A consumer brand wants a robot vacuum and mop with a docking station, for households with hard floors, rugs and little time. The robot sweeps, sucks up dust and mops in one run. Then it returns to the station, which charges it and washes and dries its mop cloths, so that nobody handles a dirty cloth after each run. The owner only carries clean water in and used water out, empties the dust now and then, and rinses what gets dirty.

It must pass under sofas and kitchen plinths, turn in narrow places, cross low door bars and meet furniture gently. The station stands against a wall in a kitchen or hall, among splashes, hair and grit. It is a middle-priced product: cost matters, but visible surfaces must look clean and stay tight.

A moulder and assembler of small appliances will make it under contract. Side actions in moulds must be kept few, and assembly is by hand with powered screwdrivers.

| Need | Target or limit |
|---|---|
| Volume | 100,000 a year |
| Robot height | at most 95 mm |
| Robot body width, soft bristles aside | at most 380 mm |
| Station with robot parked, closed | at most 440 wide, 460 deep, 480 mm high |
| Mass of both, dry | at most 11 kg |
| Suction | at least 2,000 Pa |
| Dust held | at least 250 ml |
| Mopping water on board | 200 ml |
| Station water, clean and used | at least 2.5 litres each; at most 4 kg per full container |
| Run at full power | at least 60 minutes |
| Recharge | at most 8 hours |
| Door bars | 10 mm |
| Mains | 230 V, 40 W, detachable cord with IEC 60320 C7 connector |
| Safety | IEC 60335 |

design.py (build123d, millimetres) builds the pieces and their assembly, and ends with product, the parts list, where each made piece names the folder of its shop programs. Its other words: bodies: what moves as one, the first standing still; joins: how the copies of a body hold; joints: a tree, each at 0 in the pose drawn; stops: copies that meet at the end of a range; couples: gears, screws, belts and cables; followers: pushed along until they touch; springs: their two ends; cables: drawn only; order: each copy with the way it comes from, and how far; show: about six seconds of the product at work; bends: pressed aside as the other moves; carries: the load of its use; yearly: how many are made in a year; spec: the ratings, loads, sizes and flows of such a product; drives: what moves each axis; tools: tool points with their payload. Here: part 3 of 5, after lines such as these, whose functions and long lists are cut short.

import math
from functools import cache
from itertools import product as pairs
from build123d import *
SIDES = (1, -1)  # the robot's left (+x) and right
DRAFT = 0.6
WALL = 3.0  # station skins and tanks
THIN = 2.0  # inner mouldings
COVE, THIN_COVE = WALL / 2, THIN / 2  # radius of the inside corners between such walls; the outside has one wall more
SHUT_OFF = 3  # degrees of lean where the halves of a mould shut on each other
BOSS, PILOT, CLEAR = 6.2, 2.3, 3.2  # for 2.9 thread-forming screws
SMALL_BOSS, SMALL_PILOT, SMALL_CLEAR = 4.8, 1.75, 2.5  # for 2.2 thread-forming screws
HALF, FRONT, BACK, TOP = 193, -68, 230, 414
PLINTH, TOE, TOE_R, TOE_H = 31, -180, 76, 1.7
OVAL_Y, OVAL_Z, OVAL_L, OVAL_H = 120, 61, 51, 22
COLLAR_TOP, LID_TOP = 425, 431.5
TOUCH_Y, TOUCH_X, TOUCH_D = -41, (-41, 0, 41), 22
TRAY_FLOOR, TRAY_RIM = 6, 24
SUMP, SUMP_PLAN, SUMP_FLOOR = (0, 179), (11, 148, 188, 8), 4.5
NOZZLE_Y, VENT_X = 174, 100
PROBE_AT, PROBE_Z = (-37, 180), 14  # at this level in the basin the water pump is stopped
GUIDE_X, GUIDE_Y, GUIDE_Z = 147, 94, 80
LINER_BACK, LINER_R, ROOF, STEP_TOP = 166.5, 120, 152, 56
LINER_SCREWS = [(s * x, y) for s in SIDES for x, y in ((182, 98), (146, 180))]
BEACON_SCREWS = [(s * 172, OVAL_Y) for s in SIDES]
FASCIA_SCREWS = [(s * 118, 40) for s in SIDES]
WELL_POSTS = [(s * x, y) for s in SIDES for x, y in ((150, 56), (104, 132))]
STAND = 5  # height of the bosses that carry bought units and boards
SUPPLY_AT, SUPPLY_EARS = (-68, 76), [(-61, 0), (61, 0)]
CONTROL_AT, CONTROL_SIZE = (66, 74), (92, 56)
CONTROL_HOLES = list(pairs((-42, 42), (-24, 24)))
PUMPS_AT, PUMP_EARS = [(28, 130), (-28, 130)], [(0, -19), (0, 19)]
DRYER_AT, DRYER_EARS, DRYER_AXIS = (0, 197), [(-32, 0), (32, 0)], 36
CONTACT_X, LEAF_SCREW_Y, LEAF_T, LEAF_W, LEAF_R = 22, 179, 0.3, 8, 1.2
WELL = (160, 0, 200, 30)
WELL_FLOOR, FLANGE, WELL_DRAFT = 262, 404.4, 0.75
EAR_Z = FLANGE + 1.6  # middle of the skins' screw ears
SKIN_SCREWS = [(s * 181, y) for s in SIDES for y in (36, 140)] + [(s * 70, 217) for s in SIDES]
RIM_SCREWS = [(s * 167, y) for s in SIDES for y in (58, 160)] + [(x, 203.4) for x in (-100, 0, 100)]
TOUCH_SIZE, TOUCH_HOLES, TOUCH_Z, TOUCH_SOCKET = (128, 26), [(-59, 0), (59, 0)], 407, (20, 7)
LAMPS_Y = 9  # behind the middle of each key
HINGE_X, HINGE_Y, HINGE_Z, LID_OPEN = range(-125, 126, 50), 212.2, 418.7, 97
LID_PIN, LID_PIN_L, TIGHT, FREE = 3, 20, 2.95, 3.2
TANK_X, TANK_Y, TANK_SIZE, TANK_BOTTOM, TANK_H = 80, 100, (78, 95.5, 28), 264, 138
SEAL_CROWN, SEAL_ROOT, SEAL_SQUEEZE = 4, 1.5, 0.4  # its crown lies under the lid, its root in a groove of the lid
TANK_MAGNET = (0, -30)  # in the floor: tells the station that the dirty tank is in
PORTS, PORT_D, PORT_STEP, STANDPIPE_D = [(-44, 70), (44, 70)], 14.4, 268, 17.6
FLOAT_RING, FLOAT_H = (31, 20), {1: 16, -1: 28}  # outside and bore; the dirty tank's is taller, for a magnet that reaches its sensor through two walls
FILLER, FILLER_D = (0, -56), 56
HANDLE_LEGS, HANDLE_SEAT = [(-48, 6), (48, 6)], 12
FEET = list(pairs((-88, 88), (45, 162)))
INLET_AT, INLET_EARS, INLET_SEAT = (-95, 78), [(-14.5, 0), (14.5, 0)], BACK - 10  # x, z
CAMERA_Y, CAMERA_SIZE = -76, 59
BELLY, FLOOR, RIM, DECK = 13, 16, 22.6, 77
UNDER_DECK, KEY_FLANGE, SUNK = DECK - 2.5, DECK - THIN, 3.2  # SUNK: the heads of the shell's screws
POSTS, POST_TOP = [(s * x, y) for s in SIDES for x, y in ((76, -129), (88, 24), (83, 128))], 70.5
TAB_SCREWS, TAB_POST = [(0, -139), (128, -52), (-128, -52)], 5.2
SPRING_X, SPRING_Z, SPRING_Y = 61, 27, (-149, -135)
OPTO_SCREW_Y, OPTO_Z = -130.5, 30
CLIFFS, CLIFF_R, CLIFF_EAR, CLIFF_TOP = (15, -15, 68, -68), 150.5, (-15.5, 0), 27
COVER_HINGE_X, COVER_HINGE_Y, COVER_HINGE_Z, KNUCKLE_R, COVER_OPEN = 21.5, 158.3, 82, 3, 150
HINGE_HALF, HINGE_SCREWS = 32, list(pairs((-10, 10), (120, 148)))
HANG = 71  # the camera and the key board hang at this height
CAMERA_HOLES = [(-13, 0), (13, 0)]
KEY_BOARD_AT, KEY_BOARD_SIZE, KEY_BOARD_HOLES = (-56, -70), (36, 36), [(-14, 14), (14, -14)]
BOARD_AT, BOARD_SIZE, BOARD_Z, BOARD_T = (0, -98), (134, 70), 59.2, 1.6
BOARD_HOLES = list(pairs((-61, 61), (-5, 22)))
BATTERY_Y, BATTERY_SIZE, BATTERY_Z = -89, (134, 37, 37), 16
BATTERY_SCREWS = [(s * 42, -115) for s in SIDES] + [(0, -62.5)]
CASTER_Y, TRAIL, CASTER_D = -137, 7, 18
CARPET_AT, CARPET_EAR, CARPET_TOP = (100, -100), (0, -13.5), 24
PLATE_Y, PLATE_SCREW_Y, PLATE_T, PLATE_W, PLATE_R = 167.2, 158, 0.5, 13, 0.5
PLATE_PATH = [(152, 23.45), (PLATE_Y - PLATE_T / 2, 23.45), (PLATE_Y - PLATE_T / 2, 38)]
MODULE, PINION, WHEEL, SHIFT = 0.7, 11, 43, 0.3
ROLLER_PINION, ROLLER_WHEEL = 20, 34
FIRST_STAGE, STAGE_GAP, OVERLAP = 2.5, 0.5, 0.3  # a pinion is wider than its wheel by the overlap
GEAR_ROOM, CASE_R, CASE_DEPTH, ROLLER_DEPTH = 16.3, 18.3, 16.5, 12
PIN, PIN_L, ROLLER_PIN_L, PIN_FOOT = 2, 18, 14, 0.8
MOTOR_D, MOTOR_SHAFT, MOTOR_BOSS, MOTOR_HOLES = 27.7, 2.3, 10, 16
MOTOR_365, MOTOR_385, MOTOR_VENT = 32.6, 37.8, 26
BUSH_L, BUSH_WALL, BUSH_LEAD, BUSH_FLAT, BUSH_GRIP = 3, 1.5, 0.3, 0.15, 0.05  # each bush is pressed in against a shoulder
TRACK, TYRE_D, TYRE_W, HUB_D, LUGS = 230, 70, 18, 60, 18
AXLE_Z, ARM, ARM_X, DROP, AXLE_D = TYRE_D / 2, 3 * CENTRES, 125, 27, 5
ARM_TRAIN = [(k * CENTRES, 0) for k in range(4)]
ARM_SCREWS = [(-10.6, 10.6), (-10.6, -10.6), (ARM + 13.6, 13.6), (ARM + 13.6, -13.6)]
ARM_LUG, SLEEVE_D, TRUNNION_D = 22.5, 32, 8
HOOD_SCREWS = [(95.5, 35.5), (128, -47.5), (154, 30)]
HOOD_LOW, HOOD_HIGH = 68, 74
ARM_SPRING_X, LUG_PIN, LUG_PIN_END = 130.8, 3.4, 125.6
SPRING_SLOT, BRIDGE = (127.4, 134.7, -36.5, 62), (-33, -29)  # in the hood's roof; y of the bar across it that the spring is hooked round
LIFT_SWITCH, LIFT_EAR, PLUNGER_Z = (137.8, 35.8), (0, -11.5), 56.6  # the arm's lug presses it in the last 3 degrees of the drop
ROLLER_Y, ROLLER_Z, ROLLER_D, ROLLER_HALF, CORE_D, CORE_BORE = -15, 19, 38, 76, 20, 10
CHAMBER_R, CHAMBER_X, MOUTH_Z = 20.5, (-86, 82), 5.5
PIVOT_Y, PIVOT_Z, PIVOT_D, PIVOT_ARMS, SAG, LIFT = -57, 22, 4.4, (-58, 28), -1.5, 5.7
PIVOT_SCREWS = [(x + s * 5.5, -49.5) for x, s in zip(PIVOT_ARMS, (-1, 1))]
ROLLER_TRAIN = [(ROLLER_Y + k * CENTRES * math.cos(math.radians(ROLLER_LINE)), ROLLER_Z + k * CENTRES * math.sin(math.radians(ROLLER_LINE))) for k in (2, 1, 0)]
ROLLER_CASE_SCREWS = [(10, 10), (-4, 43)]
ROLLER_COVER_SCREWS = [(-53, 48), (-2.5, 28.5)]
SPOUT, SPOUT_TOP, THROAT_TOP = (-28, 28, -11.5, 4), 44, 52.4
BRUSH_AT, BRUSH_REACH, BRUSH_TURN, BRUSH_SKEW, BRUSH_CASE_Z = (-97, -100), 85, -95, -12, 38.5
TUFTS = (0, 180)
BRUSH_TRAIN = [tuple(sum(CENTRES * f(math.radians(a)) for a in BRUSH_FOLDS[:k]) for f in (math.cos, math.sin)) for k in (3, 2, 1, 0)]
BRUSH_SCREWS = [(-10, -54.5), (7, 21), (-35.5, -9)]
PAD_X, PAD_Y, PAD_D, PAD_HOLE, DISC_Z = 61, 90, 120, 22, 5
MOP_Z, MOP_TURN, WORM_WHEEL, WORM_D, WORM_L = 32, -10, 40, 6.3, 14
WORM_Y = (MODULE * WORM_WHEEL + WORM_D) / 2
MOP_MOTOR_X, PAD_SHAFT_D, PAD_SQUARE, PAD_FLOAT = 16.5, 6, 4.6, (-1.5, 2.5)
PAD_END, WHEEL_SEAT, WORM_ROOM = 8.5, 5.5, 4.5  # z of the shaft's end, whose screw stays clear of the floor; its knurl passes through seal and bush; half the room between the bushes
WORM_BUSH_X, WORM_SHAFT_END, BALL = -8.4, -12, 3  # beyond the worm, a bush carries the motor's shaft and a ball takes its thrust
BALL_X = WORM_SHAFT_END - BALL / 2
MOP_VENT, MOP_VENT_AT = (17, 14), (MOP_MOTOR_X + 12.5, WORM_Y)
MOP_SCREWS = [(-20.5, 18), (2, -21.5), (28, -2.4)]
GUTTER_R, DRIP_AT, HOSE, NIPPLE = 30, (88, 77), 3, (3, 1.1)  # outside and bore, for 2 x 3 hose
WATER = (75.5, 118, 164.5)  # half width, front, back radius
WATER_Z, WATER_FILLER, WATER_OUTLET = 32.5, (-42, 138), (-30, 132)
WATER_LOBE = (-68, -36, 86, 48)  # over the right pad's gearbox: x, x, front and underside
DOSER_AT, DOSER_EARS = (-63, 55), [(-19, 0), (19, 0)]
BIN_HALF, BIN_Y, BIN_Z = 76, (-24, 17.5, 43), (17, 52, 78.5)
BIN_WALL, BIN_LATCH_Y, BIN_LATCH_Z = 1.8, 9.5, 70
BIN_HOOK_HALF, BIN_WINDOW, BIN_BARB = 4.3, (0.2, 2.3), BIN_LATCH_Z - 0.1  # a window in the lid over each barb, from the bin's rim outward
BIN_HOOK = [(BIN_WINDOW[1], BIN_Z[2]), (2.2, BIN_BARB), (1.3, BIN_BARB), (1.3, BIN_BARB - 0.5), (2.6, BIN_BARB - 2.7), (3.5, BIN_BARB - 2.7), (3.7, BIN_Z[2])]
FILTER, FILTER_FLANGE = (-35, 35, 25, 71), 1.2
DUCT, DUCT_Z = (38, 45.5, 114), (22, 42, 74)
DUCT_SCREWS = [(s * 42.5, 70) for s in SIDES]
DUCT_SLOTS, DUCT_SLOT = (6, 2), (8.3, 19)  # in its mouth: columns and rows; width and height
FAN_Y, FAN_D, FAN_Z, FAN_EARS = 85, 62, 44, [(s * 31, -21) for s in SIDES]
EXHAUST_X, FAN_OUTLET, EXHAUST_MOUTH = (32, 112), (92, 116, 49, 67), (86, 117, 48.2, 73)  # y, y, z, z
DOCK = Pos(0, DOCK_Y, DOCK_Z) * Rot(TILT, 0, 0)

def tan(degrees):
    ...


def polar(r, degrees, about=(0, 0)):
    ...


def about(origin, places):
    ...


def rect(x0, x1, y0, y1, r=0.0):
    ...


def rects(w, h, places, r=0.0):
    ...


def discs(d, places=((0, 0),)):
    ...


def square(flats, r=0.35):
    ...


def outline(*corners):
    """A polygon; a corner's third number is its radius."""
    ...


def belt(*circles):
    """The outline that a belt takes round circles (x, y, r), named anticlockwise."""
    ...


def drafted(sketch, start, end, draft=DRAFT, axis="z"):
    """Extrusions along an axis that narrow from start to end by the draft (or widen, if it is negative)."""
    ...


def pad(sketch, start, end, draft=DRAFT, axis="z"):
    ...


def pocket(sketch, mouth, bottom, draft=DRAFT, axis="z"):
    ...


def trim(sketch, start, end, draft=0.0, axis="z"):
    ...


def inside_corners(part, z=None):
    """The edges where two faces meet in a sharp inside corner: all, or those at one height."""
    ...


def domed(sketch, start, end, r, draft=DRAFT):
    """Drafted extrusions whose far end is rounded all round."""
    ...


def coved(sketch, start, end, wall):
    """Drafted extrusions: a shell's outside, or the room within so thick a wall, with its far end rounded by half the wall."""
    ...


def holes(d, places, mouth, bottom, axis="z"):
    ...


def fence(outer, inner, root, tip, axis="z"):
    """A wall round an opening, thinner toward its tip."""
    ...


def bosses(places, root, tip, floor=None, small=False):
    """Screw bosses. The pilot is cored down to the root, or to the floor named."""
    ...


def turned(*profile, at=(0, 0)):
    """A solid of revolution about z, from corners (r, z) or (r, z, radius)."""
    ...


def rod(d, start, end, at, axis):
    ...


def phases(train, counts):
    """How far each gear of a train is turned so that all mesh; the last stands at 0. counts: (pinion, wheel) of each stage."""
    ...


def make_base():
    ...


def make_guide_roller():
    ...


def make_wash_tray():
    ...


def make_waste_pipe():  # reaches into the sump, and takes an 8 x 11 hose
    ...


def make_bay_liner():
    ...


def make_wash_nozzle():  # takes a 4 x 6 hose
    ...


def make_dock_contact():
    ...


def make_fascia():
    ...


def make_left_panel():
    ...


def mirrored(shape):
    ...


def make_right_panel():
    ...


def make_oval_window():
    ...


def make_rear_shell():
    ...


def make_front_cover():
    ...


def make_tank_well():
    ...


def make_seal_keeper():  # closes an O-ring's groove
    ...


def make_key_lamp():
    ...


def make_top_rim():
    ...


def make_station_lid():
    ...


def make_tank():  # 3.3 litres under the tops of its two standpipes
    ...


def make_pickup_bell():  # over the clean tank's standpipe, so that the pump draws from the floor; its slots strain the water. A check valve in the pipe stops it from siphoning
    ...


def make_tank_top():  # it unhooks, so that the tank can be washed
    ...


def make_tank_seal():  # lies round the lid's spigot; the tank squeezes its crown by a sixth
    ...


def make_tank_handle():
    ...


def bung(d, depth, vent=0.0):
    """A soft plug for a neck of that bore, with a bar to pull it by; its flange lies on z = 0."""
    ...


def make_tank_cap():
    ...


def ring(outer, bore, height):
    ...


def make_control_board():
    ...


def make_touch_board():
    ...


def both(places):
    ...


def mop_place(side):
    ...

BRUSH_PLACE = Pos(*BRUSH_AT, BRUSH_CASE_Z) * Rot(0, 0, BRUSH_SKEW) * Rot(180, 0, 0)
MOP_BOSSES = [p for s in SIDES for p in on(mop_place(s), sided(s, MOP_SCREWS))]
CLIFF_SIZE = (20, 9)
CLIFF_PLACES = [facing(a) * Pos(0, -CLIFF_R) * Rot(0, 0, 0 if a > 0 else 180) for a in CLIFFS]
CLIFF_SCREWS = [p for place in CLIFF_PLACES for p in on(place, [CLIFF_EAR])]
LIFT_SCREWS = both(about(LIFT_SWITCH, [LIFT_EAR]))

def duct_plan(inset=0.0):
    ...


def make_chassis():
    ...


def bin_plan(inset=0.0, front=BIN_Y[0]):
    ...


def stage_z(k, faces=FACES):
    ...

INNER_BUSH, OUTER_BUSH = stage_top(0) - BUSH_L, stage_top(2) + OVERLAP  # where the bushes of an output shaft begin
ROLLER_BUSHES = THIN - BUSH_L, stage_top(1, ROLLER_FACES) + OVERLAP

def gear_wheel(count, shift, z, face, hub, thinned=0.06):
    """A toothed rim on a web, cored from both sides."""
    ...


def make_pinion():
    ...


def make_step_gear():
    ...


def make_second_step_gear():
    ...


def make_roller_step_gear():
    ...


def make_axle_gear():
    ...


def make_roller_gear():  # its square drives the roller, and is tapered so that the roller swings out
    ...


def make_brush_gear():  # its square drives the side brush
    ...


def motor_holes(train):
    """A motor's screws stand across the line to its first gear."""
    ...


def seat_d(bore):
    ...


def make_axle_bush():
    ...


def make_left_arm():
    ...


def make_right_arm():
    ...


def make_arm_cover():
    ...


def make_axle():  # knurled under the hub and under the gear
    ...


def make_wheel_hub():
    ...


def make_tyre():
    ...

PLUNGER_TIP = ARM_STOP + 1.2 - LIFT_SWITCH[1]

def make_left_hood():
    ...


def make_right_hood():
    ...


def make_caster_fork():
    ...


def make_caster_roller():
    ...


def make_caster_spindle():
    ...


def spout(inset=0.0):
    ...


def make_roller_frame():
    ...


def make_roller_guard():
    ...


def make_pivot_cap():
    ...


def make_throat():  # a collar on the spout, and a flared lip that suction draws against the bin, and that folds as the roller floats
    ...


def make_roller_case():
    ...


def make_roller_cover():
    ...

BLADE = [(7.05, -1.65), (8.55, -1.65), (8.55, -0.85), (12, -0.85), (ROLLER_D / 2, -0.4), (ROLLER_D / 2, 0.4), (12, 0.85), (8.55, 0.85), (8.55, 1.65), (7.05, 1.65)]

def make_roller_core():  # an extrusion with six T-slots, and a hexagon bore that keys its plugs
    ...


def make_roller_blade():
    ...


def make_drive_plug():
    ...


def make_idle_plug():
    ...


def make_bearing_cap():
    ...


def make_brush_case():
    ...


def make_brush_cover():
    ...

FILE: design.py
def make_brush_hub():
    with BuildPart() as p:
        add(turned((0, 6.5), (11, 6.5), (10.9, 10.3), (9.4, 10.3), (9.3, 8.5), (4.9, 8.5), (4.8, 11.3), (0, 11.3)))
        add([Rot(0, 0, a) * drafted(rect(10, 24, -3.2, 3.2, 1), 6.5, 9.9)[0] for a in TUFTS])
        add([Rot(0, 0, a) * drafted(rect(14, 25, -2, 2), 6.5, 8.7, 0)[0] for a in TUFTS], mode=Mode.SUBTRACT)
        pocket(square(4.45), 11.3, 8.5, 0)
        holes(SMALL_CLEAR, [(0, 0)], 6, 9)
    return p.part


# Mop. A gearbox is drawn about its pad's axis, and parted at the height of its worm, z = 0.


def along_worm(up, *barrels, draft=DRAFT):
    """Half cylinders (d, from, to) about the worm's axis, with draft on their ends."""
    return [rod(d, x0 - 1, x1 + 1, (WORM_Y, 0), "x") & drafted(rect(x0, x1, -10, 50), 0, up * 20, draft)[0] for d, x0, x1 in barrels]


def mop_room(up):
    x0, x1 = MOP_MOTOR_X, MOP_MOTOR_X + MOTOR_365
    bearing = [(seat_d(MOTOR_SHAFT), WORM_BUSH_X - BUSH_L - 0.1, WORM_BUSH_X), (BALL + 0.1, BALL_X, 0)]  # the halves shut the bush in, and nip it
    cup = Pos(BALL_X, WORM_Y, 0) * Rot(0, 90, 0) * Solid.make_sphere(BALL / 2 + 0.02)
    barrels = [(9.4, WORM_BUSH_X + 1, x0 - 2.3), (MOTOR_BOSS, x0 - 2.4, x0 + 1), (MOTOR_D, x0 - 0.2, x1 + 0.2)]
    tail = along_worm(up, (MOTOR_D - 6, x0, x1 + 3), draft=SHUT_OFF)  # the opening at the motor's terminals; the mould shuts on its end
    return [cup, *along_worm(up, *bearing, *barrels), *tail, *domed(discs(31), 0, up * WORM_ROOM, THIN_COVE)]


def mop_case(up):
    """The upper (1) or the lower (-1) half of the left gearbox."""
    x0, x1, r = MOP_MOTOR_X, MOP_MOTOR_X + MOTOR_365, MOTOR_D / 2
    journal = AXLE_D if up > 0 else PAD_SHAFT_D
    with BuildPart() as p:
        add(along_worm(up, (7, BALL_X - 3.3, 0), (9, WORM_SHAFT_END - 1.3, 0), (13.6, WORM_BUSH_X - 0.8, x0), (MOTOR_D + 3.6, x0 - 2, x1 + 2)))
        pad([*discs(34.6), rect(10, x0, 4, WORM_Y)], 0, up * 6.3)
        pad(discs(11.6 if up > 0 else 16), up * 6, up * (10.3 if up > 0 else 11.6))
        pad([belt((x, y, 3.6), (x * 0.75 + (x > 20) * 7, y * 0.75 + (x > 20) * 6, 3.7)) for x, y in MOP_SCREWS], 0, up * THIN, 0)
        add(mop_room(up), mode=Mode.SUBTRACT)
        pad(rects(2.8, 4.8, [(x0 + MOTOR_VENT, WORM_Y)]), up * (r + 0.5), up * (r - 1.2), 0)  # keys into the motor's vent
        pocket(rects(*MOP_VENT, [MOP_VENT_AT], 2), up * (r + 2), 0)  # lets the motor's heat out
        holes(seat_d(journal), [(0, 0)], 0, up * (WORM_ROOM + BUSH_L))
        holes(journal + 1, [(0, 0)], 0, up * 8.6)
        if up < 0:
            holes(11.94, [(0, 0)], -8.6, -11.6)
        else:
            holes(11.4, [(0, 0)], 0, WORM_ROOM + 0.6)  # round the bush, room for the stub of the worm wheel's gate
        holes(CLEAR, MOP_SCREWS, 0, up * THIN)
    return p.part


def make_left_mop_case():
    return mop_case(-1)


def make_left_mop_cover():
    return mop_case(1)


def make_right_mop_case():
    return mirrored(mop_case(-1))


def make_right_mop_cover():
    return mirrored(mop_case(1))


WORM_LEAD, WORM_TIP, WORM_ROOT = math.pi * MODULE, WORM_D / 2 + MODULE, WORM_D / 2 - 1.2 * MODULE
WORM_GAP = WORM_LEAD / 2 - 2 * 1.2 * MODULE * tan(20)  # the groove's width at its root


def make_worm():  # one start, right-handed; the groove's middle crosses +x at z = 0
    flare = (WORM_TIP + 0.1 - WORM_ROOT) * tan(20)
    section = outline((WORM_ROOT, -WORM_GAP / 2), (WORM_TIP + 0.1, -WORM_GAP / 2 - flare), (WORM_TIP + 0.1, WORM_GAP / 2 + flare), (WORM_ROOT, WORM_GAP / 2))
    turn = Solid.sweep(Plane.XZ * section.face(), Edge.make_helix(WORM_LEAD, WORM_LEAD, WORM_D / 2), is_frenet=True)
    with BuildPart() as p:
        add(Rot(0, 0, 100) * ring(2 * WORM_TIP, MOTOR_SHAFT - 0.02, WORM_L).moved(Pos(0, 0, -WORM_L / 2)))
        for k in range(-4, 4):
            add(Pos(0, 0, k * WORM_LEAD) * turn, mode=Mode.SUBTRACT)
    return p.part


def make_worm_wheel():  # straight teeth, thinned for the worm's lead of 6.3 degrees
    with BuildPart() as p:
        gear_wheel(WORM_WHEEL, 0, -2.5, 5, 10.4, thinned=0.22)
        for up in SIDES:
            pad(discs(10.4), up * 2, up * (WORM_ROOM - 0.2), 0)
        holes(WHEEL_SEAT - 0.08, [(0, 0)], -5, 5)
    return p.part


PAD_FLANGE = 18.5
SEAT_ENDS = MOP_Z - WORM_ROOM + 0.2, MOP_Z + WORM_ROOM - 0.2

PAD_SHAFT_PROFILE = [
    (5.6, PAD_FLANGE), (5.6, PAD_FLANGE + 1.3), (PAD_SHAFT_D / 2, PAD_FLANGE + 1.3), (PAD_SHAFT_D / 2, SEAT_ENDS[0] - 0.4),
    (WHEEL_SEAT / 2, SEAT_ENDS[0]), (WHEEL_SEAT / 2, SEAT_ENDS[1] - 0.4), (AXLE_D / 2, SEAT_ENDS[1]), (AXLE_D / 2, 39.1), (AXLE_D / 2 - 0.4, 39.5), (0, 39.5),
]


def make_pad_shaft():  # knurled under its wheel; the disc slides on its square
    with BuildPart() as p:
        add(turned((0, PAD_FLANGE), *PAD_SHAFT_PROFILE))
        pad(square(PAD_SQUARE), PAD_FLANGE, PAD_END, 0)
        holes(2.5, [(0, 0)], PAD_END, PAD_END + 7)
    return p.part


def make_mop_disc():
    r, top = PAD_D / 2 - 2, DISC_Z + THIN
    with BuildPart() as p:
        add(turned((0, PAD_END - PAD_FLOAT[0]), (3.3, PAD_END - PAD_FLOAT[0]), (3.36, DISC_Z), (r, DISC_Z), (r - 0.1, top + 2), (r - 1.5, top + 2), (r - 1.6, top), (7.2, top), (7.2, top + 1.3), (4.75, top + 1.3), (4.65, PAD_FLANGE - PAD_FLOAT[1]), (0, PAD_FLANGE - PAD_FLOAT[1])))
        for d in (2 * GUTTER_R - 10, 2 * GUTTER_R + 13):
            fence(discs(d), discs(d - 2.8), top, top + 2.8)
        add([Rot(0, 0, 45 * k) * s for k in range(8) for s in drafted([rect(7, GUTTER_R - 5.5, -0.6, 0.6), rect(GUTTER_R + 6, r - 1, -0.6, 0.6)], top, top + 2, 0)])
        holes(4, [polar(GUTTER_R + 2.9, 45 * k) for k in range(8)], DISC_Z, top)  # at the gutter's outer wall, where the spin throws the water
        pocket(square(PAD_SQUARE + 0.35, 0.5), PAD_END, PAD_FLANGE, 0.55)
    return p.part


def make_pad_felt():  # the layer that holds water
    return ring(PAD_D - 2, PAD_HOLE, 2)


def make_pad_cloth():  # microfibre
    return ring(PAD_D, PAD_HOLE, 2)


def water_plan(inset=0.0):
    half, front, back = WATER
    with BuildSketch() as s:
        Circle(back - inset)
        add(rect(inset - half, half - inset, front + inset, 200), mode=Mode.INTERSECT)
        fillet(s.vertices(), 6 - inset)
    return s.sketch


def water_lobe(inset=0.0):
    """Reaches back into the tank's own plan."""
    x0, x1, front, _ = WATER_LOBE
    return rect(x0 + inset, x1 - inset, front + inset, WATER[1] + 12 - inset, 6 - inset)


def make_water_tank():
    with BuildPart() as p:
        pad(water_plan(), POST_TOP, WATER_Z)
        pad(water_lobe(), POST_TOP, WATER_LOBE[3])
        pocket(water_plan(1.6), POST_TOP, WATER_Z + 1.6)
        pocket(water_lobe(1.6), POST_TOP, WATER_LOBE[3] + 1.6)
        pad(discs(NIPPLE[0], [WATER_OUTLET]), WATER_Z, WATER_Z - 4)
        holes(NIPPLE[1], [WATER_OUTLET], WATER_Z - 4, WATER_Z + 2)
    return p.part


def make_water_tank_top():
    with BuildPart() as p:
        pad([water_plan(), water_lobe(), *(belt((x, y, 4.5), (x * 0.8, y + 2, 5)) for x, y in POSTS[2::3])], POST_TOP, POST_TOP + THIN, 0)
        within = drafted([water_plan(3), water_lobe(3)], POST_TOP - 2, POST_TOP)
        add([wall.cut(*within) for wall in drafted([water_plan(1.75), water_lobe(1.75)], POST_TOP, POST_TOP - 2)])  # one rim round both
        fence(discs(20, [WATER_FILLER]), discs(16.4, [WATER_FILLER]), POST_TOP + THIN, DECK + 1)
        pocket(discs(16.4, [WATER_FILLER]), DECK + 1, POST_TOP)
        holes(CLEAR, POSTS[2::3], POST_TOP, DECK)
    return p.part


def make_water_plug():
    return bung(16.4, 5, vent=1.3)


# The air's way


def bin_body(inset=0.0):
    (bottom, shelf, top), r = BIN_Z, THIN_COVE + BIN_WALL - inset
    with BuildPart() as p:
        add(domed(bin_plan(inset), top, shelf + inset, r))
        add(domed(bin_plan(inset + 0.3, BIN_Y[1]), shelf + inset + r + 0.5, bottom + inset, r))
    return p.part


def filter_window():
    return drafted(rect(*FILTER), BIN_Y[2] - 3.4, BIN_Y[2] + 1, 0, "y")


def make_dust_bin():
    with BuildPart() as p:
        add(bin_body())
        fillet(inside_corners(p.part, BIN_Z[1]), THIN_COVE)
        add(bin_body(BIN_WALL), mode=Mode.SUBTRACT)
        fence(spout(-2), spout(-0.4), BIN_Z[1] + 1, BIN_Z[1] + 11)  # a stack that keeps the dust from falling back
        pocket(spout(-0.4), BIN_Z[1] + 11, BIN_Z[1])
        fillet(inside_corners(p.part, BIN_Z[1] + BIN_WALL), THIN_COVE)
        add(filter_window(), mode=Mode.SUBTRACT)
        pad([rect(s * (BIN_HALF - 0.5), s * (BIN_HALF + 2), BIN_LATCH_Y - 6, BIN_LATCH_Y + 6) for s in SIDES], BIN_Z[2], BIN_LATCH_Z)  # the lid's hooks catch under these
    return p.part


def make_bin_flap():  # a collar on the bin's stack, with a leaf that is moulded shut; drawn as the air lifts it
    rim, lift, thick = BIN_Z[1] + 11, 45, 0.8
    root = (SPOUT[2] - 2.7, rim - 0.5)
    tip = polar(20, lift, root)
    with BuildPart() as p:
        pad(spout(-3.1), rim, rim - 3)
        pocket(spout(-1.8), rim, rim - 3, 0)
        pad(outline(root, tip, polar(thick, lift + 90, tip), polar(thick, lift + 90, root)), -29.4, 29.4, 0, "x")
    return p.part


def bin_ends(half, x0, x1):
    return [rect(s * (BIN_HALF + x0), s * (BIN_HALF + x1), BIN_LATCH_Y - half, BIN_LATCH_Y + half) for s in SIDES]


def bin_lanes(profile):
    """At each end of the bin's lid, from corners (outside the rim, z). Their sides lean, since the mould shuts on them."""
    ends = [outline(*((s * (BIN_HALF + x), z) for x, z in profile)) for s in SIDES]
    return [drafted(end, 0, 20, 0, "y")[0] & drafted(lane, BIN_Z[2], 60, SHUT_OFF)[0] for end, lane in zip(ends, bin_ends(BIN_HOOK_HALF, -2, 7))]


def make_bin_lid():
    top, wells = BIN_Z[2] + 1.8, [(s * 48, BIN_LATCH_Y) for s in SIDES]
    with BuildPart() as p:
        pad(bin_plan(), BIN_Z[2], top, 0)
        add(domed(rects(25.6, 37.6, wells, 9.8), BIN_Z[2], top - 13.8, THIN_COVE + BIN_WALL, 3))  # two wells for finger and thumb
        fillet(inside_corners(p.part), THIN_COVE)
        add(domed(rects(22, 34, wells, 8), top, top - 12, THIN_COVE, 3), mode=Mode.SUBTRACT)
        fence(bin_plan(1.76), bin_plan(3.2), BIN_Z[2], BIN_Z[2] - 3)
        pad(bin_ends(7, -1, 3.8), BIN_Z[2], top, 0)
        pocket(bin_ends(BIN_HOOK_HALF, *BIN_WINDOW), BIN_Z[2], top, 0)
        add(bin_lanes(BIN_HOOK))
    return p.part


def duct_body(inset=0.0):
    half, front, _ = DUCT
    with BuildPart() as p:
        add(coved(duct_plan(inset), DUCT_Z[0], DUCT_Z[1] - inset, inset))
        add(coved(rect(inset + 0.2 - half, half - 0.2 - inset, front + inset + 0.2, front + 8.2 - inset, inset), DUCT_Z[0] + 1, DUCT_Z[2] - inset, inset))
    return p.part


def duct_mouth():  # a grille, which keeps fingers from the fan while the bin is out
    with BuildSketch() as s:
        with Locations((0, (FILTER[2] + FILTER[3]) / 2)), GridLocations(DUCT_SLOT[0] + THIN, DUCT_SLOT[1] + THIN, *DUCT_SLOTS):
            RectangleRounded(*DUCT_SLOT, THIN_COVE)
    return drafted(s.sketch, DUCT[1] - 1, DUCT[1] + 3, axis="y")


def make_fan_duct():
    with BuildPart() as p:
        add(duct_body())
        pad(rects(10, 8, [(x * 0.97, y) for x, y in DUCT_SCREWS], 2), DUCT_Z[0], DUCT_Z[0] + THIN, 0)
        add(duct_body(1.8), mode=Mode.SUBTRACT)
        add(duct_mouth(), mode=Mode.SUBTRACT)
        pocket(outline((DUCT[1], DUCT_Z[2] - 2.6), (DUCT[1] + 2, DUCT_Z[2] + 0.1), (DUCT[1], DUCT_Z[2] + 0.1)), -50, 50, 0, "x")  # leads the filter's gasket in
        holes(CLEAR, DUCT_SCREWS, DUCT_Z[0], DUCT_Z[0] + THIN)
        holes(32, [(0, FAN_Y)], DUCT_Z[1], DUCT_Z[1] - THIN)
        bosses(about((0, FAN_Y), FAN_EARS), DUCT_Z[1], 51)
    return p.part


def make_fan_seat():  # foam, squeezed from 3
    return ring(46, 32, 3)


def exhaust(size, inset=0.0):
    y0, y1, z0, z1 = size
    return rect(y0 + inset, y1 - inset, z0 + inset, z1 - inset, 4 - inset)


def diffuser(inset=0.0):
    x0, x1 = EXHAUST_X
    sections = [(x0, FAN_OUTLET, 0), (x0 + 10, FAN_OUTLET, -0.11), (x1 - 12, EXHAUST_MOUTH, 0.13), (x1, EXHAUST_MOUTH, 0)]
    return Solid.make_loft([(Plane.YZ.offset(x) * exhaust(size, inset + more)).wire() for x, size, more in sections], ruled=True)


def make_exhaust_duct():  # a soft sleeve, pushed onto the fan's outlet; it widens to slow the air
    with BuildPart() as p:
        add(diffuser())
        add(diffuser(1.6), mode=Mode.SUBTRACT)
    return p.part


def make_muffler():  # open-celled foam
    with BuildPart() as p:
        pad(exhaust(EXHAUST_MOUTH, 1), 0, 10, 0)
    return p.part



ARM_SPRING_ENDS = (ARM, AXLE_Z + ARM_LUG), (BRIDGE[1], HOOD_LOW - THIN / 2)
SPRINGS = {  # wire, outside, coils, free length, fitted length
    "arm": (0.8, 6.4, 48, 51, round(math.dist(*ARM_SPRING_ENDS) - LUG_PIN / 2, 1)),
    "pad": (0.7, 11.2, 3.5, 19, round(PAD_FLANGE - DISC_Z - THIN - 1.3, 1)),  # with the disc's weight, 5 N on each pad
    "bumper": (0.4, 5, 9, 19, SPRING_Y[1] - SPRING_Y[0] - 0.1),
}


def spring(name):
    wire, outside, _, _, fitted = SPRINGS[name]
    return ring(outside, outside - 2 * wire, fitted)


def make_arm_spring():
    return spring("arm")


def make_pad_spring():
    return spring("pad")


def make_bumper_spring():
    return spring("bumper")


def make_filter_gasket():  # foam, squeezed by a third between filter and duct
    with BuildPart() as p:
        pad(rect(*FILTER, 1), 0, 3, 0)
        pocket(rect(FILTER[0] + 4, FILTER[1] - 4, FILTER[2] + 4, FILTER[3] - 4, 1), 0, 3, 0)
    return p.part


# Bought parts


def screw(d, length, head, height, point):
    with BuildPart() as p:
        add(turned((0, -length), (0.1 * d if point > 1 else 0.38 * d, -length), (d / 2, point - length), (d / 2, 0), (head / 2, 0), (head / 2, 0.55 * height), (0.32 * head, height), (0, height)))
        pocket([rect(-0.27 * head, 0.27 * head, -0.12 * d, 0.12 * d), rect(-0.12 * d, 0.12 * d, -0.27 * head, 0.27 * head)], height, 0.35 * height, 0)
    return p.part


def dowel(d, length):
    return turned((0, 0), (0.4 * d, 0), (d / 2, d / 10), (d / 2, length - d / 10), (0.4 * d, length), (0, length))


def motor(length, encoder=False):
    """Its front face lies on z = 0."""
    with BuildPart() as p:
        add(turned((0, 2), (MOTOR_BOSS / 2, 2), (MOTOR_BOSS / 2, 0), (MOTOR_D / 2, 0, 1), (MOTOR_D / 2, -length, 0.5), (MOTOR_BOSS / 2, -length), (MOTOR_BOSS / 2, -length - 2), (0, -length - 2)))
        pad(rects(0.6, 2.8, [(-9, 0), (9, 0)]), -length, -length - 2.6, 0)
        if encoder:
            pad(discs(24), -length - 2, -length - 3.4, 0)
            pad(discs(13), -length - 3.4, -length - 5.5, 0)
        holes(2.5, [(0, s * MOTOR_HOLES / 2) for s in SIDES], 0, -4)
        pocket(rects(5, 3, [(0, s * MOTOR_D / 2) for s in SIDES]), 1.5 - MOTOR_VENT, -1.5 - MOTOR_VENT, 0)
        holes(MOTOR_SHAFT + 0.08, [(0, 0)], 2, -length)
    return p.part


def motor_shaft(length, reach):
    return rod(MOTOR_SHAFT, 0.2 - length, reach, (0, 0), "z")


def blocks(*boxes, screws=(), d=CLEAR):
    """A unit's outside: boxes (x0, x1, y0, y1, z0, z1, corner), with holes for its screws."""
    with BuildPart() as p:
        for x0, x1, y0, y1, z0, z1, r in boxes:
            pad(rect(x0, x1, y0, y1, r), z0, z1, 0)
        if screws:
            holes(d, screws, -50, 100)
    return p.part


def cartridge(bore):
    return turned((bore / 2, 0), (6.85, 0), (6.85, 7), (7.03, 7.5), (7.03, 8.5), (6.85, 9), (6.85, 16), (bore / 2, 16))


def level_probe():
    """Its flange lies on z = 0."""
    with BuildPart() as p:
        add(turned((0, -25), (4, -25), (4, 0), (6, 0), (6, 2), (3, 2), (3, 6), (0, 6)))
        pad(discs(1.5, [(-2.2, 0), (2.2, 0)]), -25, PROBE_Z - STEP_TOP, 0)
    return p.part


def lift_switch():
    with BuildPart() as p:
        add(blocks((-3, 3, -5.5, 5.5, -13.8, 1.2, 0), (-3, 3, -15.5, 0, 0, 1.2, 0), screws=[LIFT_EAR], d=SMALL_CLEAR))
        holes(2.5, [(0, PLUNGER_Z - HOOD_LOW)], 5.5, PLUNGER_TIP - 8.5, "y")
    return p.part


def rocker_switch():
    with BuildPart() as p:
        add(blocks((-9.5, 9.5, -6.35, 6.35, -11, 0, 0), (-10.5, 10.5, -7.5, 7.5, 0, 2, 0)))
        pad(rects(0.8, 4.8, [(-3.5, 0), (3.5, 0)]), -11, -17.1, 0)
        pad(outline((-8.3, 2), (8.3, 2), (8.3, 5.1), (-8.3, 3.1)), -5, 5, 0, "y")
    return p.part


def fan_scroll():
    with BuildPart() as p:
        add(turned((0, FAN_Z), (24, FAN_Z), (24, 49), (FAN_D / 2, 49, 5), (FAN_D / 2, 66, 5), (16, 66), (16, 70), (6, 70), (6, 72), (0, 72), at=(0, FAN_Y)))
        pad(exhaust(FAN_OUTLET, 1.3), 0, EXHAUST_X[0] + 9, 0, "x")
        pad([belt((x, FAN_Y + y, 3.8), (x * 0.7, FAN_Y + y * 0.7, 5)) for x, y in FAN_EARS], 51, 53, 0)
        pad(rect(12, 24, FAN_Y - 12, FAN_Y), 66, 71, 0)  # the driver's plug
        add(turned((0, FAN_Z), (15, FAN_Z), (15, 50), (28.5, 52), (28.5, 63.5), (1.55, 63.5), (1.55, 70), (0, 70), at=(0, FAN_Y)), mode=Mode.SUBTRACT)
        pocket(exhaust(FAN_OUTLET, 2.6), 0, EXHAUST_X[0] + 9, 0, "x")
        holes(CLEAR, about((0, FAN_Y), FAN_EARS), 51, 53)
    return p.part


def impeller(d, height, shaft):
    with BuildPart() as p:
        pad(discs(d), height - 1, height, 0)
        pad(discs(3), height - 3, height + shaft, 0)
        add([Rot(0, 0, 40 * k) * Pos(d / 5, 0) * Rot(0, 0, 40) * drafted(rect(0, d / 3.1, -0.4, 0.4), 0, height - 1, 0)[0] for k in range(9)])
    return p.part


def dryer_scroll():
    with BuildPart() as p:
        pad(discs(56, [(0, DRYER_AXIS)]), -10, 10, 0, "y")
        pad(rect(-17.5, 17.5, -9.5, 9.5), 0, 20, 0)
        pad(rect(-36, 36, -4, 4, 2), 0, THIN, 0)
        holes(51, [(0, DRYER_AXIS)], -7, 8, "y")
        holes(34, [(0, DRYER_AXIS)], 8, 10, "y")
        holes(3.1, [(0, DRYER_AXIS)], -7, -9.5, "y")
        pocket(rect(-15, 15, -7, 7), 0, 20, 0)
        holes(CLEAR, DRYER_EARS, 0, THIN)
    return p.part


def pump(d, barbs):
    """A diaphragm pump on its foot: motor, head and barbs, along x."""
    with BuildPart() as p:
        pad(rect(-8, 8, -23, 23, 3), 0, THIN, 0)
        pad(rect(-8, 8, -10, 10), 0, 8, 0)
        pad(discs(24.4, [(0, d / 2 + 2)]), -26, 0, 0, "x")
        pad(discs(d, [(0, d / 2 + 2)]), 0, 20, 0, "x")
        pad(discs(4.4, about((0, d / 2 + 2), barbs)), 20, 27, 0, "x")
        holes(CLEAR, PUMP_EARS, 0, THIN)
    return p.part


def pleated_filter():  # a clip at each end snaps behind the bin's wall, and its flange takes the gasket's push
    x0, x1, z0, z1 = FILTER
    front, back, catch, middle = BIN_Y[2] - 9, BIN_Y[2] + FILTER_FLANGE, BIN_Y[2] - 1.85, (z0 + z1) / 2
    clip = [(-1, front), (-0.2, front), (-0.2, catch - 2.5), (0.5, catch - 0.5), (0.5, catch), (-1, catch)]
    with BuildPart() as p:
        pad(rect(x0 + 0.2, x1 - 0.2, z0 + 0.2, z1 - 0.2), front, back, 0, "y")
        pocket([rect(s * (x1 - 2.2), s * x1, front + 1, catch + 0.5) for s in SIDES], middle - 6, middle + 6, 0)
        pad([outline(*((s * (x1 + x), y) for x, y in clip)) for s in SIDES], middle - 5, middle + 5, 0)
        pad(rect(x0 - 2, x1 + 2, z0 - 2, z1 + 2, 2), BIN_Y[2], back, 0, "y")
        for face, way in ((back, -1), (front, 1)):
            pocket([outline((x - 1.7, face), (x + 1.7, face), (x, face + way * 4.5)) for x in range(x0 + 7, x1 - 5, 4)], z0 + 4, z1 - 4, 0)
    return p.part


def battery():
    length, width, height = BATTERY_SIZE
    with BuildPart() as p:
        pad(rects(width, height, [(0, height / 2)], 9.2), -length / 2, length / 2, 0, "x")
        pad(rects(11, 6, [(0, 10)], 1), length / 2, length / 2 + 3, 0, "x")  # its socket
    return p.part


def tuft():
    with BuildPart() as p:
        pad(outline((14, 8.68), (26, 8.68, 8), (50, 2.6, 60), (BRUSH_REACH, 1.7), (BRUSH_REACH, 0.1), (50, 0.6, 60), (26, 6.5, 8), (14, 6.5)), -6, 6, 0, "y")
        trim(outline((14, -1.98), (25, -1.98), (72, -3), (BRUSH_REACH, -4.6), (BRUSH_REACH, 4.6), (72, 3), (25, 1.98), (14, 1.98)), 0, 10)
    return p.part


def on_wall(room, sketch, start, end, axis):
    """A module whose soft face takes the curve of the wall that it is stuck to."""
    with BuildPart() as p:
        add(room)
        trim(sketch, start, end, 0, axis)
    return p.part


def bump_sensor():
    arms = [(s * 1.6, s * 4.4, -18.7, end, 0, top, 0) for s in SIDES for end, top in ((-12, 1.6), (-15.2, 7))]
    return blocks((-4.4, 4.4, -12.5, 3.5, 0, 1.6, 0), *arms, screws=[(0, 0)], d=SMALL_CLEAR)


def cliff_sensor():
    with BuildPart() as p:
        pad(rects(CLIFF_SIZE[0] - 0.3, CLIFF_SIZE[1] - 0.3, [(0, 0)], 1), CLIFF_TOP, FLOOR + 0.2)
        add(blocks((-6, 6, -3, 3, CLIFF_TOP, CLIFF_TOP + 4, 0), (CLIFF_EAR[0] - 2.4, 0, -2.4, 2.4, CLIFF_TOP, CLIFF_TOP + 1.6, 2), screws=[CLIFF_EAR], d=SMALL_CLEAR))
    return p.part


# Where things sit

FLIP = Rot(180, 0, 0)
ALONG_X = Plane.YZ.location
ARM_PLACE = {s: DOCK * Plane((s * ARM_X, ARM, AXLE_Z), x_dir=(0, -1, 0), z_dir=(s, 0, 0)).location for s in SIDES}
MOP_PLACE = {s: DOCK * mop_place(s) for s in SIDES}
MOP_MOTOR = {s: MOP_PLACE[s] * Plane((s * MOP_MOTOR_X, WORM_Y, 0), x_dir=(0, -1, 0), z_dir=(-s, 0, 0)).location for s in SIDES}
PAD_PLACE = {s: DOCK * Pos(s * PAD_X, PAD_Y) for s in SIDES}
TANK_PLACE = {s: Pos(s * TANK_X, TANK_Y, TANK_BOTTOM) for s in SIDES}
DIRTY_LEVEL = Pos(PORTS[0][0] - TANK_X, WELL[2] + WALL, FLANGE - 1) * Rot(-WELL_DRAFT, 0, 0) * Pos(0, 3, -16)  # its sensor lies on the well's back wall
BRUSH_BOX, ROLLER_BOX = DOCK * BRUSH_PLACE, DOCK * Pos(CHAMBER_X[1], 0, 0) * ALONG_X
BRUSH = DOCK * Pos(*BRUSH_AT) * Rot(0, 0, BRUSH_TURN)
ROLLER = DOCK * Pos(0, ROLLER_Y, ROLLER_Z) * ALONG_X
CASTER = DOCK * Pos(0, CASTER_Y)
BIN_BACK = DOCK * Pos(0, BIN_Y[2], BIN_Z[2]) * Rot(-DRAFT, 0, 0) * Pos(0, -BIN_Y[2], -BIN_Z[2])  # leans with the bin's wall
DRYER = Pos(*DRYER_AT, STEP_TOP + STAND)
UNITS_Z = ROOF + STAND


def at(frame, places, z, turn=Location()):
    return [frame * Pos(x, y, z) * turn for x, y in places]


def geared(frame, train, counts, turn=0.0):
    """The place of each gear of a train, from the motor's pinion to the output."""
    back = [(x * math.cos(math.radians(turn)) + y * math.sin(math.radians(turn)), y * math.cos(math.radians(turn)) - x * math.sin(math.radians(turn))) for x, y in train]
    return [frame * Pos(x, y) * Rot(0, 0, a + turn) for (x, y), a in zip(train, phases(back, counts))]


def motor_place(frame, train):
    (x0, y0), (x1, y1) = train[:2]
    return frame * Pos(x0, y0) * Rot(0, 0, math.degrees(math.atan2(y1 - y0, x1 - x0)))


STAGES, ROLLER_STAGES = [(PINION, WHEEL)] * 3, [(PINION, WHEEL), (ROLLER_PINION, ROLLER_WHEEL)]
ARM_GEARS = {s: geared(ARM_PLACE[s], ARM_TRAIN, STAGES) for s in SIDES}
BRUSH_GEARS = geared(BRUSH_BOX, BRUSH_TRAIN, STAGES, BRUSH_SKEW - BRUSH_TURN)
ROLLER_GEARS = geared(ROLLER_BOX, ROLLER_TRAIN, ROLLER_STAGES)
THREE_STAGE = [(ARM_PLACE[1], ARM_TRAIN, ARM_GEARS[1]), (ARM_PLACE[-1], ARM_TRAIN, ARM_GEARS[-1]), (BRUSH_BOX, BRUSH_TRAIN, BRUSH_GEARS)]
GEARBOXES = THREE_STAGE + [(ROLLER_BOX, ROLLER_TRAIN, ROLLER_GEARS)]
WORLD = Location()
GUIDES = [(s * GUIDE_X, GUIDE_Y) for s in SIDES]

SCREWS = {  # 2.9 x 9.5
    "guides": at(WORLD, GUIDES, GUIDE_Z + 11.1),
    "liner": at(WORLD, LINER_SCREWS, PLINTH + THIN),
    "beacons": at(WORLD, BEACON_SCREWS, PLINTH + THIN),
    "dryer": at(DRYER, DRYER_EARS, THIN),
    "units": at(WORLD, about(SUPPLY_AT, SUPPLY_EARS) + [e for p in PUMPS_AT for e in about(p, PUMP_EARS)], UNITS_Z + THIN),
    "control": at(WORLD, about(CONTROL_AT, CONTROL_HOLES), UNITS_Z + BOARD_T),
    "fascia": at(WORLD, FASCIA_SCREWS, UNITS_Z + THIN),
    "well": at(WORLD, WELL_POSTS, WELL_FLOOR - 0.7),
    "skins": at(WORLD, SKIN_SCREWS, EAR_Z + 1),
    "rim": at(WORLD, RIM_SCREWS, COLLAR_TOP),
    "inlet": [Pos(x, INLET_SEAT - THIN, z) * Rot(90, 0, 0) for x, z in about(INLET_AT, INLET_EARS)],
    "left handle": at(TANK_PLACE[1], HANDLE_LEGS, TANK_H + HANDLE_SEAT + THIN),
    "right handle": at(TANK_PLACE[-1], HANDLE_LEGS, TANK_H + HANDLE_SEAT + THIN),
    "hoods": at(DOCK, both(HOOD_SCREWS), AXLE_Z + THIN),
    "mops": at(DOCK, MOP_BOSSES, MOP_Z + THIN),
    "brush": at(BRUSH_BOX, BRUSH_SCREWS, CASE_DEPTH - THIN, FLIP),
    "roller case": at(ROLLER_BOX, ROLLER_CASE_SCREWS, THIN),
    "pivots": at(DOCK, PIVOT_SCREWS, PIVOT_Z + 2.4 + THIN),
    "duct": at(DOCK, DUCT_SCREWS + about(DOSER_AT, DOSER_EARS), DUCT_Z[0] + THIN),
    "fan": at(DOCK, about((0, FAN_Y), FAN_EARS), 53),
    "shell": at(DOCK, POSTS, DECK - SUNK),
    "battery": at(DOCK, BATTERY_SCREWS, BELLY - THIN, FLIP),
}
SHORT_SCREWS = {  # 2.9 x 6.5
    "leaves": at(WORLD, [(s * CONTACT_X, LEAF_SCREW_Y) for s in SIDES], STEP_TOP + STAND + LEAF_T),
}
SMALL_SCREWS = {  # 2.2 x 6.5
    "touch": at(WORLD, about((0, TOUCH_Y), TOUCH_HOLES), TOUCH_Z + BOARD_T),
    "left arm": at(ARM_PLACE[1], ARM_SCREWS, CASE_DEPTH + THIN - 0.8),
    "right arm": at(ARM_PLACE[-1], ARM_SCREWS, CASE_DEPTH + THIN - 0.8),
    "roller cover": at(ROLLER_BOX, ROLLER_COVER_SCREWS, ROLLER_DEPTH + THIN),
    "lift": at(DOCK, LIFT_SCREWS, HOOD_LOW + 1.2),
    "sensors": at(DOCK, CLIFF_SCREWS, CLIFF_TOP + 1.6) + at(DOCK, about(CARPET_AT, [CARPET_EAR]), CARPET_TOP + 1.6),
    "bump": at(DOCK, [(s * SPRING_X, OPTO_SCREW_Y) for s in SIDES], OPTO_Z + 1.6),
    "plates": at(DOCK, [(s * CONTACT_X, PLATE_SCREW_Y) for s in SIDES], PLATE_PATH[0][1] + PLATE_T / 2) + at(DOCK, [(0, PLATE_SCREW_Y - 4)], PLATE_PATH[0][1] + 0.75),
    "board": at(DOCK, about(BOARD_AT, BOARD_HOLES), BOARD_Z + BOARD_T),
    "hung": at(DOCK, about((0, CAMERA_Y), CAMERA_HOLES) + about(KEY_BOARD_AT, KEY_BOARD_HOLES), HANG - BOARD_T, FLIP),
    "hinge": at(DOCK, HINGE_SCREWS, DECK - 1.9, FLIP),
    "tabs": at(DOCK, TAB_SCREWS, DECK + 2.9),
    "brush hub": [BRUSH * Pos(0, 0, 6.5) * FLIP],
}
MACHINE_SCREWS = {  # M2.5 x 5
    **{name: at(frame, motor_holes(train), THIN) for name, (frame, train, _) in zip(("left motor", "right motor", "brush motor", "roller motor"), GEARBOXES)},
    "left pad": [PAD_PLACE[1] * Pos(0, 0, PAD_END - 0.5) * FLIP],
    "right pad": [PAD_PLACE[-1] * Pos(0, 0, PAD_END - 0.5) * FLIP],
}


def every(table, shape):
    return [place * shape for places in table.values() for place in places]


def copies(shape, places):
    return [place * shape for place in places]


def arm_spring_place(side):
    (y0, z0), (y1, z1) = ARM_SPRING_ENDS
    way = Vector(0, y1 - y0, z1 - z0).normalized()
    return DOCK * Plane(Vector(side * ARM_SPRING_X, y0, z0) + way * (LUG_PIN / 2 - 0.06), x_dir=(1, 0, 0), z_dir=way).location


if __name__ == "__main__":
    magnet, washer = turned((0, 0), (2.85, 0), (3, 0.2), (3, 2.8), (2.85, 3), (0, 3)), ring(6, 2.7, 0.5)
    lid_pin = dowel(LID_PIN, LID_PIN_L).moved(Pos(0, 0, -LID_PIN_L / 2))
    spigots = [p for s in SIDES for p in at(TANK_PLACE[s], PORTS, PORT_STEP - TANK_BOTTOM)]
    assembly = Compound(children=[
        WORLD * make_base(),  # Base-1
        *copies(turned((0, 0), (8, 0), (6.7, -3), (0, -3)), at(WORLD, FEET, TRAY_FLOOR - WALL)),  # Foot
        *copies(make_guide_roller(), at(WORLD, GUIDES, GUIDE_Z)),  # Guide roller
        *copies(ring(9, 4.3, 0.8), at(WORLD, GUIDES, GUIDE_Z + 10.3)),  # Wide washer
        WORLD * make_wash_tray(),  # Wash tray-1
        WORLD * make_bay_liner(),  # Bay liner-1
        *copies(make_wash_nozzle(), at(WORLD, pairs((PAD_X, -PAD_X, VENT_X), [NOZZLE_Y]), STEP_TOP)),  # Wash nozzle
        Pos(*SUMP, STEP_TOP) * make_waste_pipe(),  # Waste pipe-1
        Pos(*PROBE_AT, STEP_TOP) * level_probe(),  # Level probe-1
        *copies(make_dock_contact(), [Pos(s * CONTACT_X, 0) for s in SIDES]),  # Dock contact
        *copies(blocks((-4, 14, -4, 4, 0, THIN, 1), (12.4, 14, -4, 4, 0, 24, 0), (12.4, 14, -22, 22, 22, 38, 0), (14, 17, -20, 20, 26, 34, 0), screws=[(0, 0)]), [Pos(x, y, PLINTH) * Rot(0, 0, 0 if x > 0 else 180) for x, y in BEACON_SCREWS]),  # Side beacon
        Pos(0, LINER_BACK + 0.9, 71) * Rot(0.6, 0, 0) * blocks((-11, 11, 0, 4, -6.5, 6.5, 0), (-7.8, 7.8, 0.1 - WALL, 0, -3.8, 3.8, 0)),  # Bay beacon-1
        DRYER * dryer_scroll(),  # Dryer-1
        DRYER * Pos(0, 7, DRYER_AXIS) * Rot(90, 0, 0) * impeller(48, 13.7, 2.5),  # Dryer wheel-1
        Pos(*SUPPLY_AT, UNITS_Z) * blocks((-65, 65, -6, 6, 0, THIN, 3), (-55, 55, -25, 25, 0, 32, 4), screws=SUPPLY_EARS),  # Power supply-1
        Pos(*CONTROL_AT, UNITS_Z) * make_control_board(),  # Control board-1
        Pos(*PUMPS_AT[0], UNITS_Z) * pump(27, [(0, 8), (-7, -4), (7, -4)]),  # Water pump-1
        Pos(*PUMPS_AT[1], UNITS_Z) * Rot(0, 0, 180) * pump(30, [(-7, 0), (7, 0)]),  # Air pump-1
        WORLD * make_fascia(),  # Fascia-1
        WORLD * make_tank_well(),  # Tank well-1
        *copies(Solid.make_torus(6.5, 1), [p * Pos(0, 0, 1) for p in spigots]),  # Port seal
        *copies(make_seal_keeper(), [p * Pos(0, 0, 2.7) for p in spigots]),  # Seal keeper
        *copies(blocks((-12, 12, -3, 3, -6, 0, 1)), [Pos(TANK_X + PORTS[1][0], TANK_Y + PORTS[1][1] - 14, WELL_FLOOR - WALL), DIRTY_LEVEL * Rot(0, 90, 0) * Pos(0, 0, 3), TANK_PLACE[-1] * Pos(*TANK_MAGNET, WELL_FLOOR - WALL - TANK_BOTTOM)]),  # Level sensor
        Pos(0, TOUCH_Y, TOUCH_Z) * make_touch_board(),  # Touch board-1
        *copies(blocks((-6, 6, -6, 6, 0, 3.3, 1)), at(WORLD, pairs(TOUCH_X, [TOUCH_Y]), TOUCH_Z + BOARD_T)),  # Touch pad
        WORLD * make_left_panel(),  # Left panel-1
        WORLD * make_right_panel(),  # Right panel-1
        *copies(make_oval_window(), [Pos(s * HALF, OVAL_Y, OVAL_Z) * Rot(0, 0, 90 - 90 * s) for s in SIDES]),  # Oval window
        WORLD * make_rear_shell(),  # Rear shell-1
        Pos(INLET_AT[0], BACK, INLET_AT[1]) * Rot(-90, 0, 0) * (blocks((-10, 10, -6, 6, -16, 0, 2), (-18, 18, -7, 7, INLET_SEAT - BACK - THIN, INLET_SEAT - BACK, 3), screws=INLET_EARS) - drafted(belt((-4, 0, 4.2), (4, 0, 4.2)), 1, -13, 0)[0]),  # Mains inlet-1
        WORLD * make_front_cover(),  # Front cover-1
        WORLD * make_top_rim(),  # Top rim-1

        *copies(make_key_lamp(), at(WORLD, pairs(TOUCH_X, [TOUCH_Y + LAMPS_Y]), TOP - WALL)),  # Key lamp
        WORLD * make_station_lid(),  # Station lid-1
        *copies(lid_pin, [Pos(x, HINGE_Y, HINGE_Z) * ALONG_X for x in HINGE_X] + at(DOCK, both([(COVER_HINGE_X, COVER_HINGE_Y)]), COVER_HINGE_Z, ALONG_X)),  # Lid pin
        *copies(make_tank(), TANK_PLACE.values()),  # Tank
        TANK_PLACE[1] * Pos(*PORTS[0], WALL) * make_pickup_bell(),  # Pickup bell-1
        TANK_PLACE[1] * Pos(*PORTS[0], 11) * cartridge(6),  # Check valve-1
        *copies(cartridge(8), [p * Pos(*PORTS[1], 11) for p in TANK_PLACE.values()]),  # Duckbill valve
        TANK_PLACE[-1] * Pos(*PORTS[0], TANK_H - 8.7) * turned((4, -6), (5.7, -6), (5.89, -0.3), (5.89, 0), (7.5, 0), (7.5, 3), (0, 3), (0, 2.5), (4, 2.5)),  # Air membrane-1
        *copies(make_tank_top(), [p * Pos(0, 0, TANK_H) for p in TANK_PLACE.values()]),  # Tank top
        *copies(make_tank_seal(), [p * Pos(0, 0, TANK_H - SEAL_CROWN) for p in TANK_PLACE.values()]),  # Tank seal
        *copies(make_tank_handle(), [p * Pos(0, 0, TANK_H) for p in TANK_PLACE.values()]),  # Tank handle
        *copies(make_tank_cap(), [p * Pos(*FILLER, TANK_H + 9) for p in TANK_PLACE.values()]),  # Tank cap
        TANK_PLACE[1] * Pos(*PORTS[1], WALL) * ring(*FLOAT_RING, FLOAT_H[1]),  # Float-1
        TANK_PLACE[-1] * Pos(*PORTS[0], WALL) * ring(*FLOAT_RING, FLOAT_H[-1]),  # Tall float-1
        DOCK * make_chassis(),  # Chassis-1
        *copies(cliff_sensor(), [DOCK * place for place in CLIFF_PLACES]),  # Drop sensor
        DOCK * Pos(*CARPET_AT) * blocks((-8, 8, -8, 8, FLOOR + 0.2, FLOOR + 11, 7.9), (-3, 3, -16.5, 0, CARPET_TOP, CARPET_TOP + 1.6, 1), screws=[CARPET_EAR], d=SMALL_CLEAR),  # Carpet sensor-1
        CASTER * make_caster_fork(),  # Caster fork-1
        CASTER * Pos(0, TRAIL, CASTER_D / 2) * ALONG_X * make_caster_roller(),  # Caster roller-1
        CASTER * Pos(0, TRAIL, CASTER_D / 2) * ALONG_X * lid_pin,  # Caster pin-1
        CASTER * Pos(0, 0, 42.2) * make_caster_spindle(),  # Caster spindle-1
        ARM_PLACE[1] * make_left_arm(),  # Left arm-1
        ARM_PLACE[-1] * make_right_arm(),  # Right arm-1
        *copies(make_arm_cover(), ARM_PLACE.values()),  # Arm cover
        *copies(motor(MOTOR_365, encoder=True), ARM_PLACE.values()),  # Wheel motor
        *copies(motor_shaft(MOTOR_365, 6.8), ARM_PLACE.values()),  # Wheel rotor
        *copies(make_pinion(), [gears[0] * Pos(0, 0, FIRST_STAGE - 0.1) for *_, gears in GEARBOXES]),  # Pinion
        *copies(make_step_gear(), [gears[1] * Pos(0, 0, stage_z(0)) for *_, gears in THREE_STAGE]),  # Step gear
        *copies(make_second_step_gear(), [gears[2] * Pos(0, 0, stage_z(1)) for *_, gears in THREE_STAGE]),  # Second step gear
        *copies(dowel(PIN, PIN_L), [p for frame, train, _ in THREE_STAGE for p in at(frame, train[1:3], PIN_FOOT)] + at(BRUSH_BOX, BRUSH_TRAIN[3:], PIN_FOOT)),  # Gear pin
        *copies(make_axle_gear(), [ARM_GEARS[s][3] * Pos(0, 0, stage_z(2)) for s in SIDES]),  # Axle gear
        *copies(make_axle(), [ARM_GEARS[s][3] for s in SIDES]),  # Axle
        *copies(make_axle_bush(), [ARM_GEARS[s][3] * Pos(0, 0, z) for s in SIDES for z in (INNER_BUSH, OUTER_BUSH)] + [ROLLER_GEARS[2] * Pos(0, 0, z) for z in ROLLER_BUSHES] + [p * Pos(0, 0, WORM_ROOM) for p in MOP_PLACE.values()]),  # Axle bush
        *copies(make_wheel_hub(), [ARM_GEARS[s][3] * Pos(0, 0, TRACK / 2 - ARM_X) for s in SIDES]),  # Wheel hub
        *copies(make_tyre(), [ARM_GEARS[s][3] * Pos(0, 0, TRACK / 2 - ARM_X) for s in SIDES]),  # Tyre
        DOCK * make_left_hood(),  # Left hood-1
        DOCK * make_right_hood(),  # Right hood-1
        *copies(make_arm_spring(), [arm_spring_place(s) for s in SIDES]),  # Arm spring
        *copies(lift_switch(), at(DOCK, both([LIFT_SWITCH]), HOOD_LOW)),  # Lift switch
        *copies(rod(2.4, PLUNGER_TIP - 7, PLUNGER_TIP, (0, 0), "y"), at(DOCK, both([LIFT_SWITCH]), PLUNGER_Z)),  # Lift plunger
        DOCK * make_roller_frame(),  # Roller frame-1
        DOCK * make_roller_guard(),  # Roller guard-1
        DOCK * make_throat(),  # Throat-1
        *copies(make_pivot_cap(), at(DOCK, PIVOT_SCREWS, PIVOT_Z + 2.4)),  # Pivot cap
        ROLLER_BOX * make_roller_case(),  # Roller case-1
        ROLLER_BOX * make_roller_cover(),  # Roller cover-1
        motor_place(ROLLER_BOX, ROLLER_TRAIN) * motor(MOTOR_385),  # Roller motor-1
        motor_place(ROLLER_BOX, ROLLER_TRAIN) * motor_shaft(MOTOR_385, 6.8),  # Roller rotor-1
        ROLLER_GEARS[1] * Pos(0, 0, FIRST_STAGE) * make_roller_step_gear(),  # Roller step gear-1
        ROLLER_GEARS[1] * Pos(0, 0, PIN_FOOT) * dowel(PIN, ROLLER_PIN_L),  # Roller gear pin-1
        ROLLER_GEARS[2] * make_roller_gear(),  # Roller gear-1
        ROLLER * make_roller_core(),  # Roller core-1
        *copies(make_roller_blade(), [ROLLER * Rot(0, 0, 120 * k) for k in range(3)]),  # Roller blade
        *copies(drafted(outline(*BLADE), -ROLLER_HALF, ROLLER_HALF, 0)[0], [ROLLER * Rot(0, 0, 120 * k + 60) for k in range(3)]),  # Bristle strip
        ROLLER * Pos(0, 0, ROLLER_HALF) * make_drive_plug(),  # Drive plug-1
        ROLLER * FLIP * Pos(0, 0, ROLLER_HALF) * make_idle_plug(),  # Idle plug-1
        ROLLER * Pos(0, 0, -ROLLER_HALF - 9) * dowel(3, 16),  # Roller pin-1
        ROLLER * Pos(0, 0, CHAMBER_X[0] + 0.6) * make_bearing_cap(),  # Bearing cap-1
        BRUSH_BOX * make_brush_case(),  # Brush case-1
        BRUSH_BOX * make_brush_cover(),  # Brush cover-1
        motor_place(BRUSH_BOX, BRUSH_TRAIN) * motor(MOTOR_365),  # Brush motor-1
        motor_place(BRUSH_BOX, BRUSH_TRAIN) * motor_shaft(MOTOR_365, 6.8),  # Brush rotor-1
        BRUSH_GEARS[3] * make_brush_gear(),  # Brush gear-1
        BRUSH * make_brush_hub(),  # Brush hub-1
        *copies(tuft(), [BRUSH * Rot(0, 0, a) for a in TUFTS]),  # Tuft
        MOP_PLACE[1] * make_left_mop_case(),  # Left mop case-1
        MOP_PLACE[1] * make_left_mop_cover(),  # Left mop cover-1
        MOP_PLACE[-1] * make_right_mop_case(),  # Right mop case-1
        MOP_PLACE[-1] * make_right_mop_cover(),  # Right mop cover-1
        *copies(motor(MOTOR_365), MOP_MOTOR.values()),  # Mop motor
        *copies(motor_shaft(MOTOR_365, MOP_MOTOR_X - WORM_SHAFT_END), MOP_MOTOR.values()),  # Mop rotor
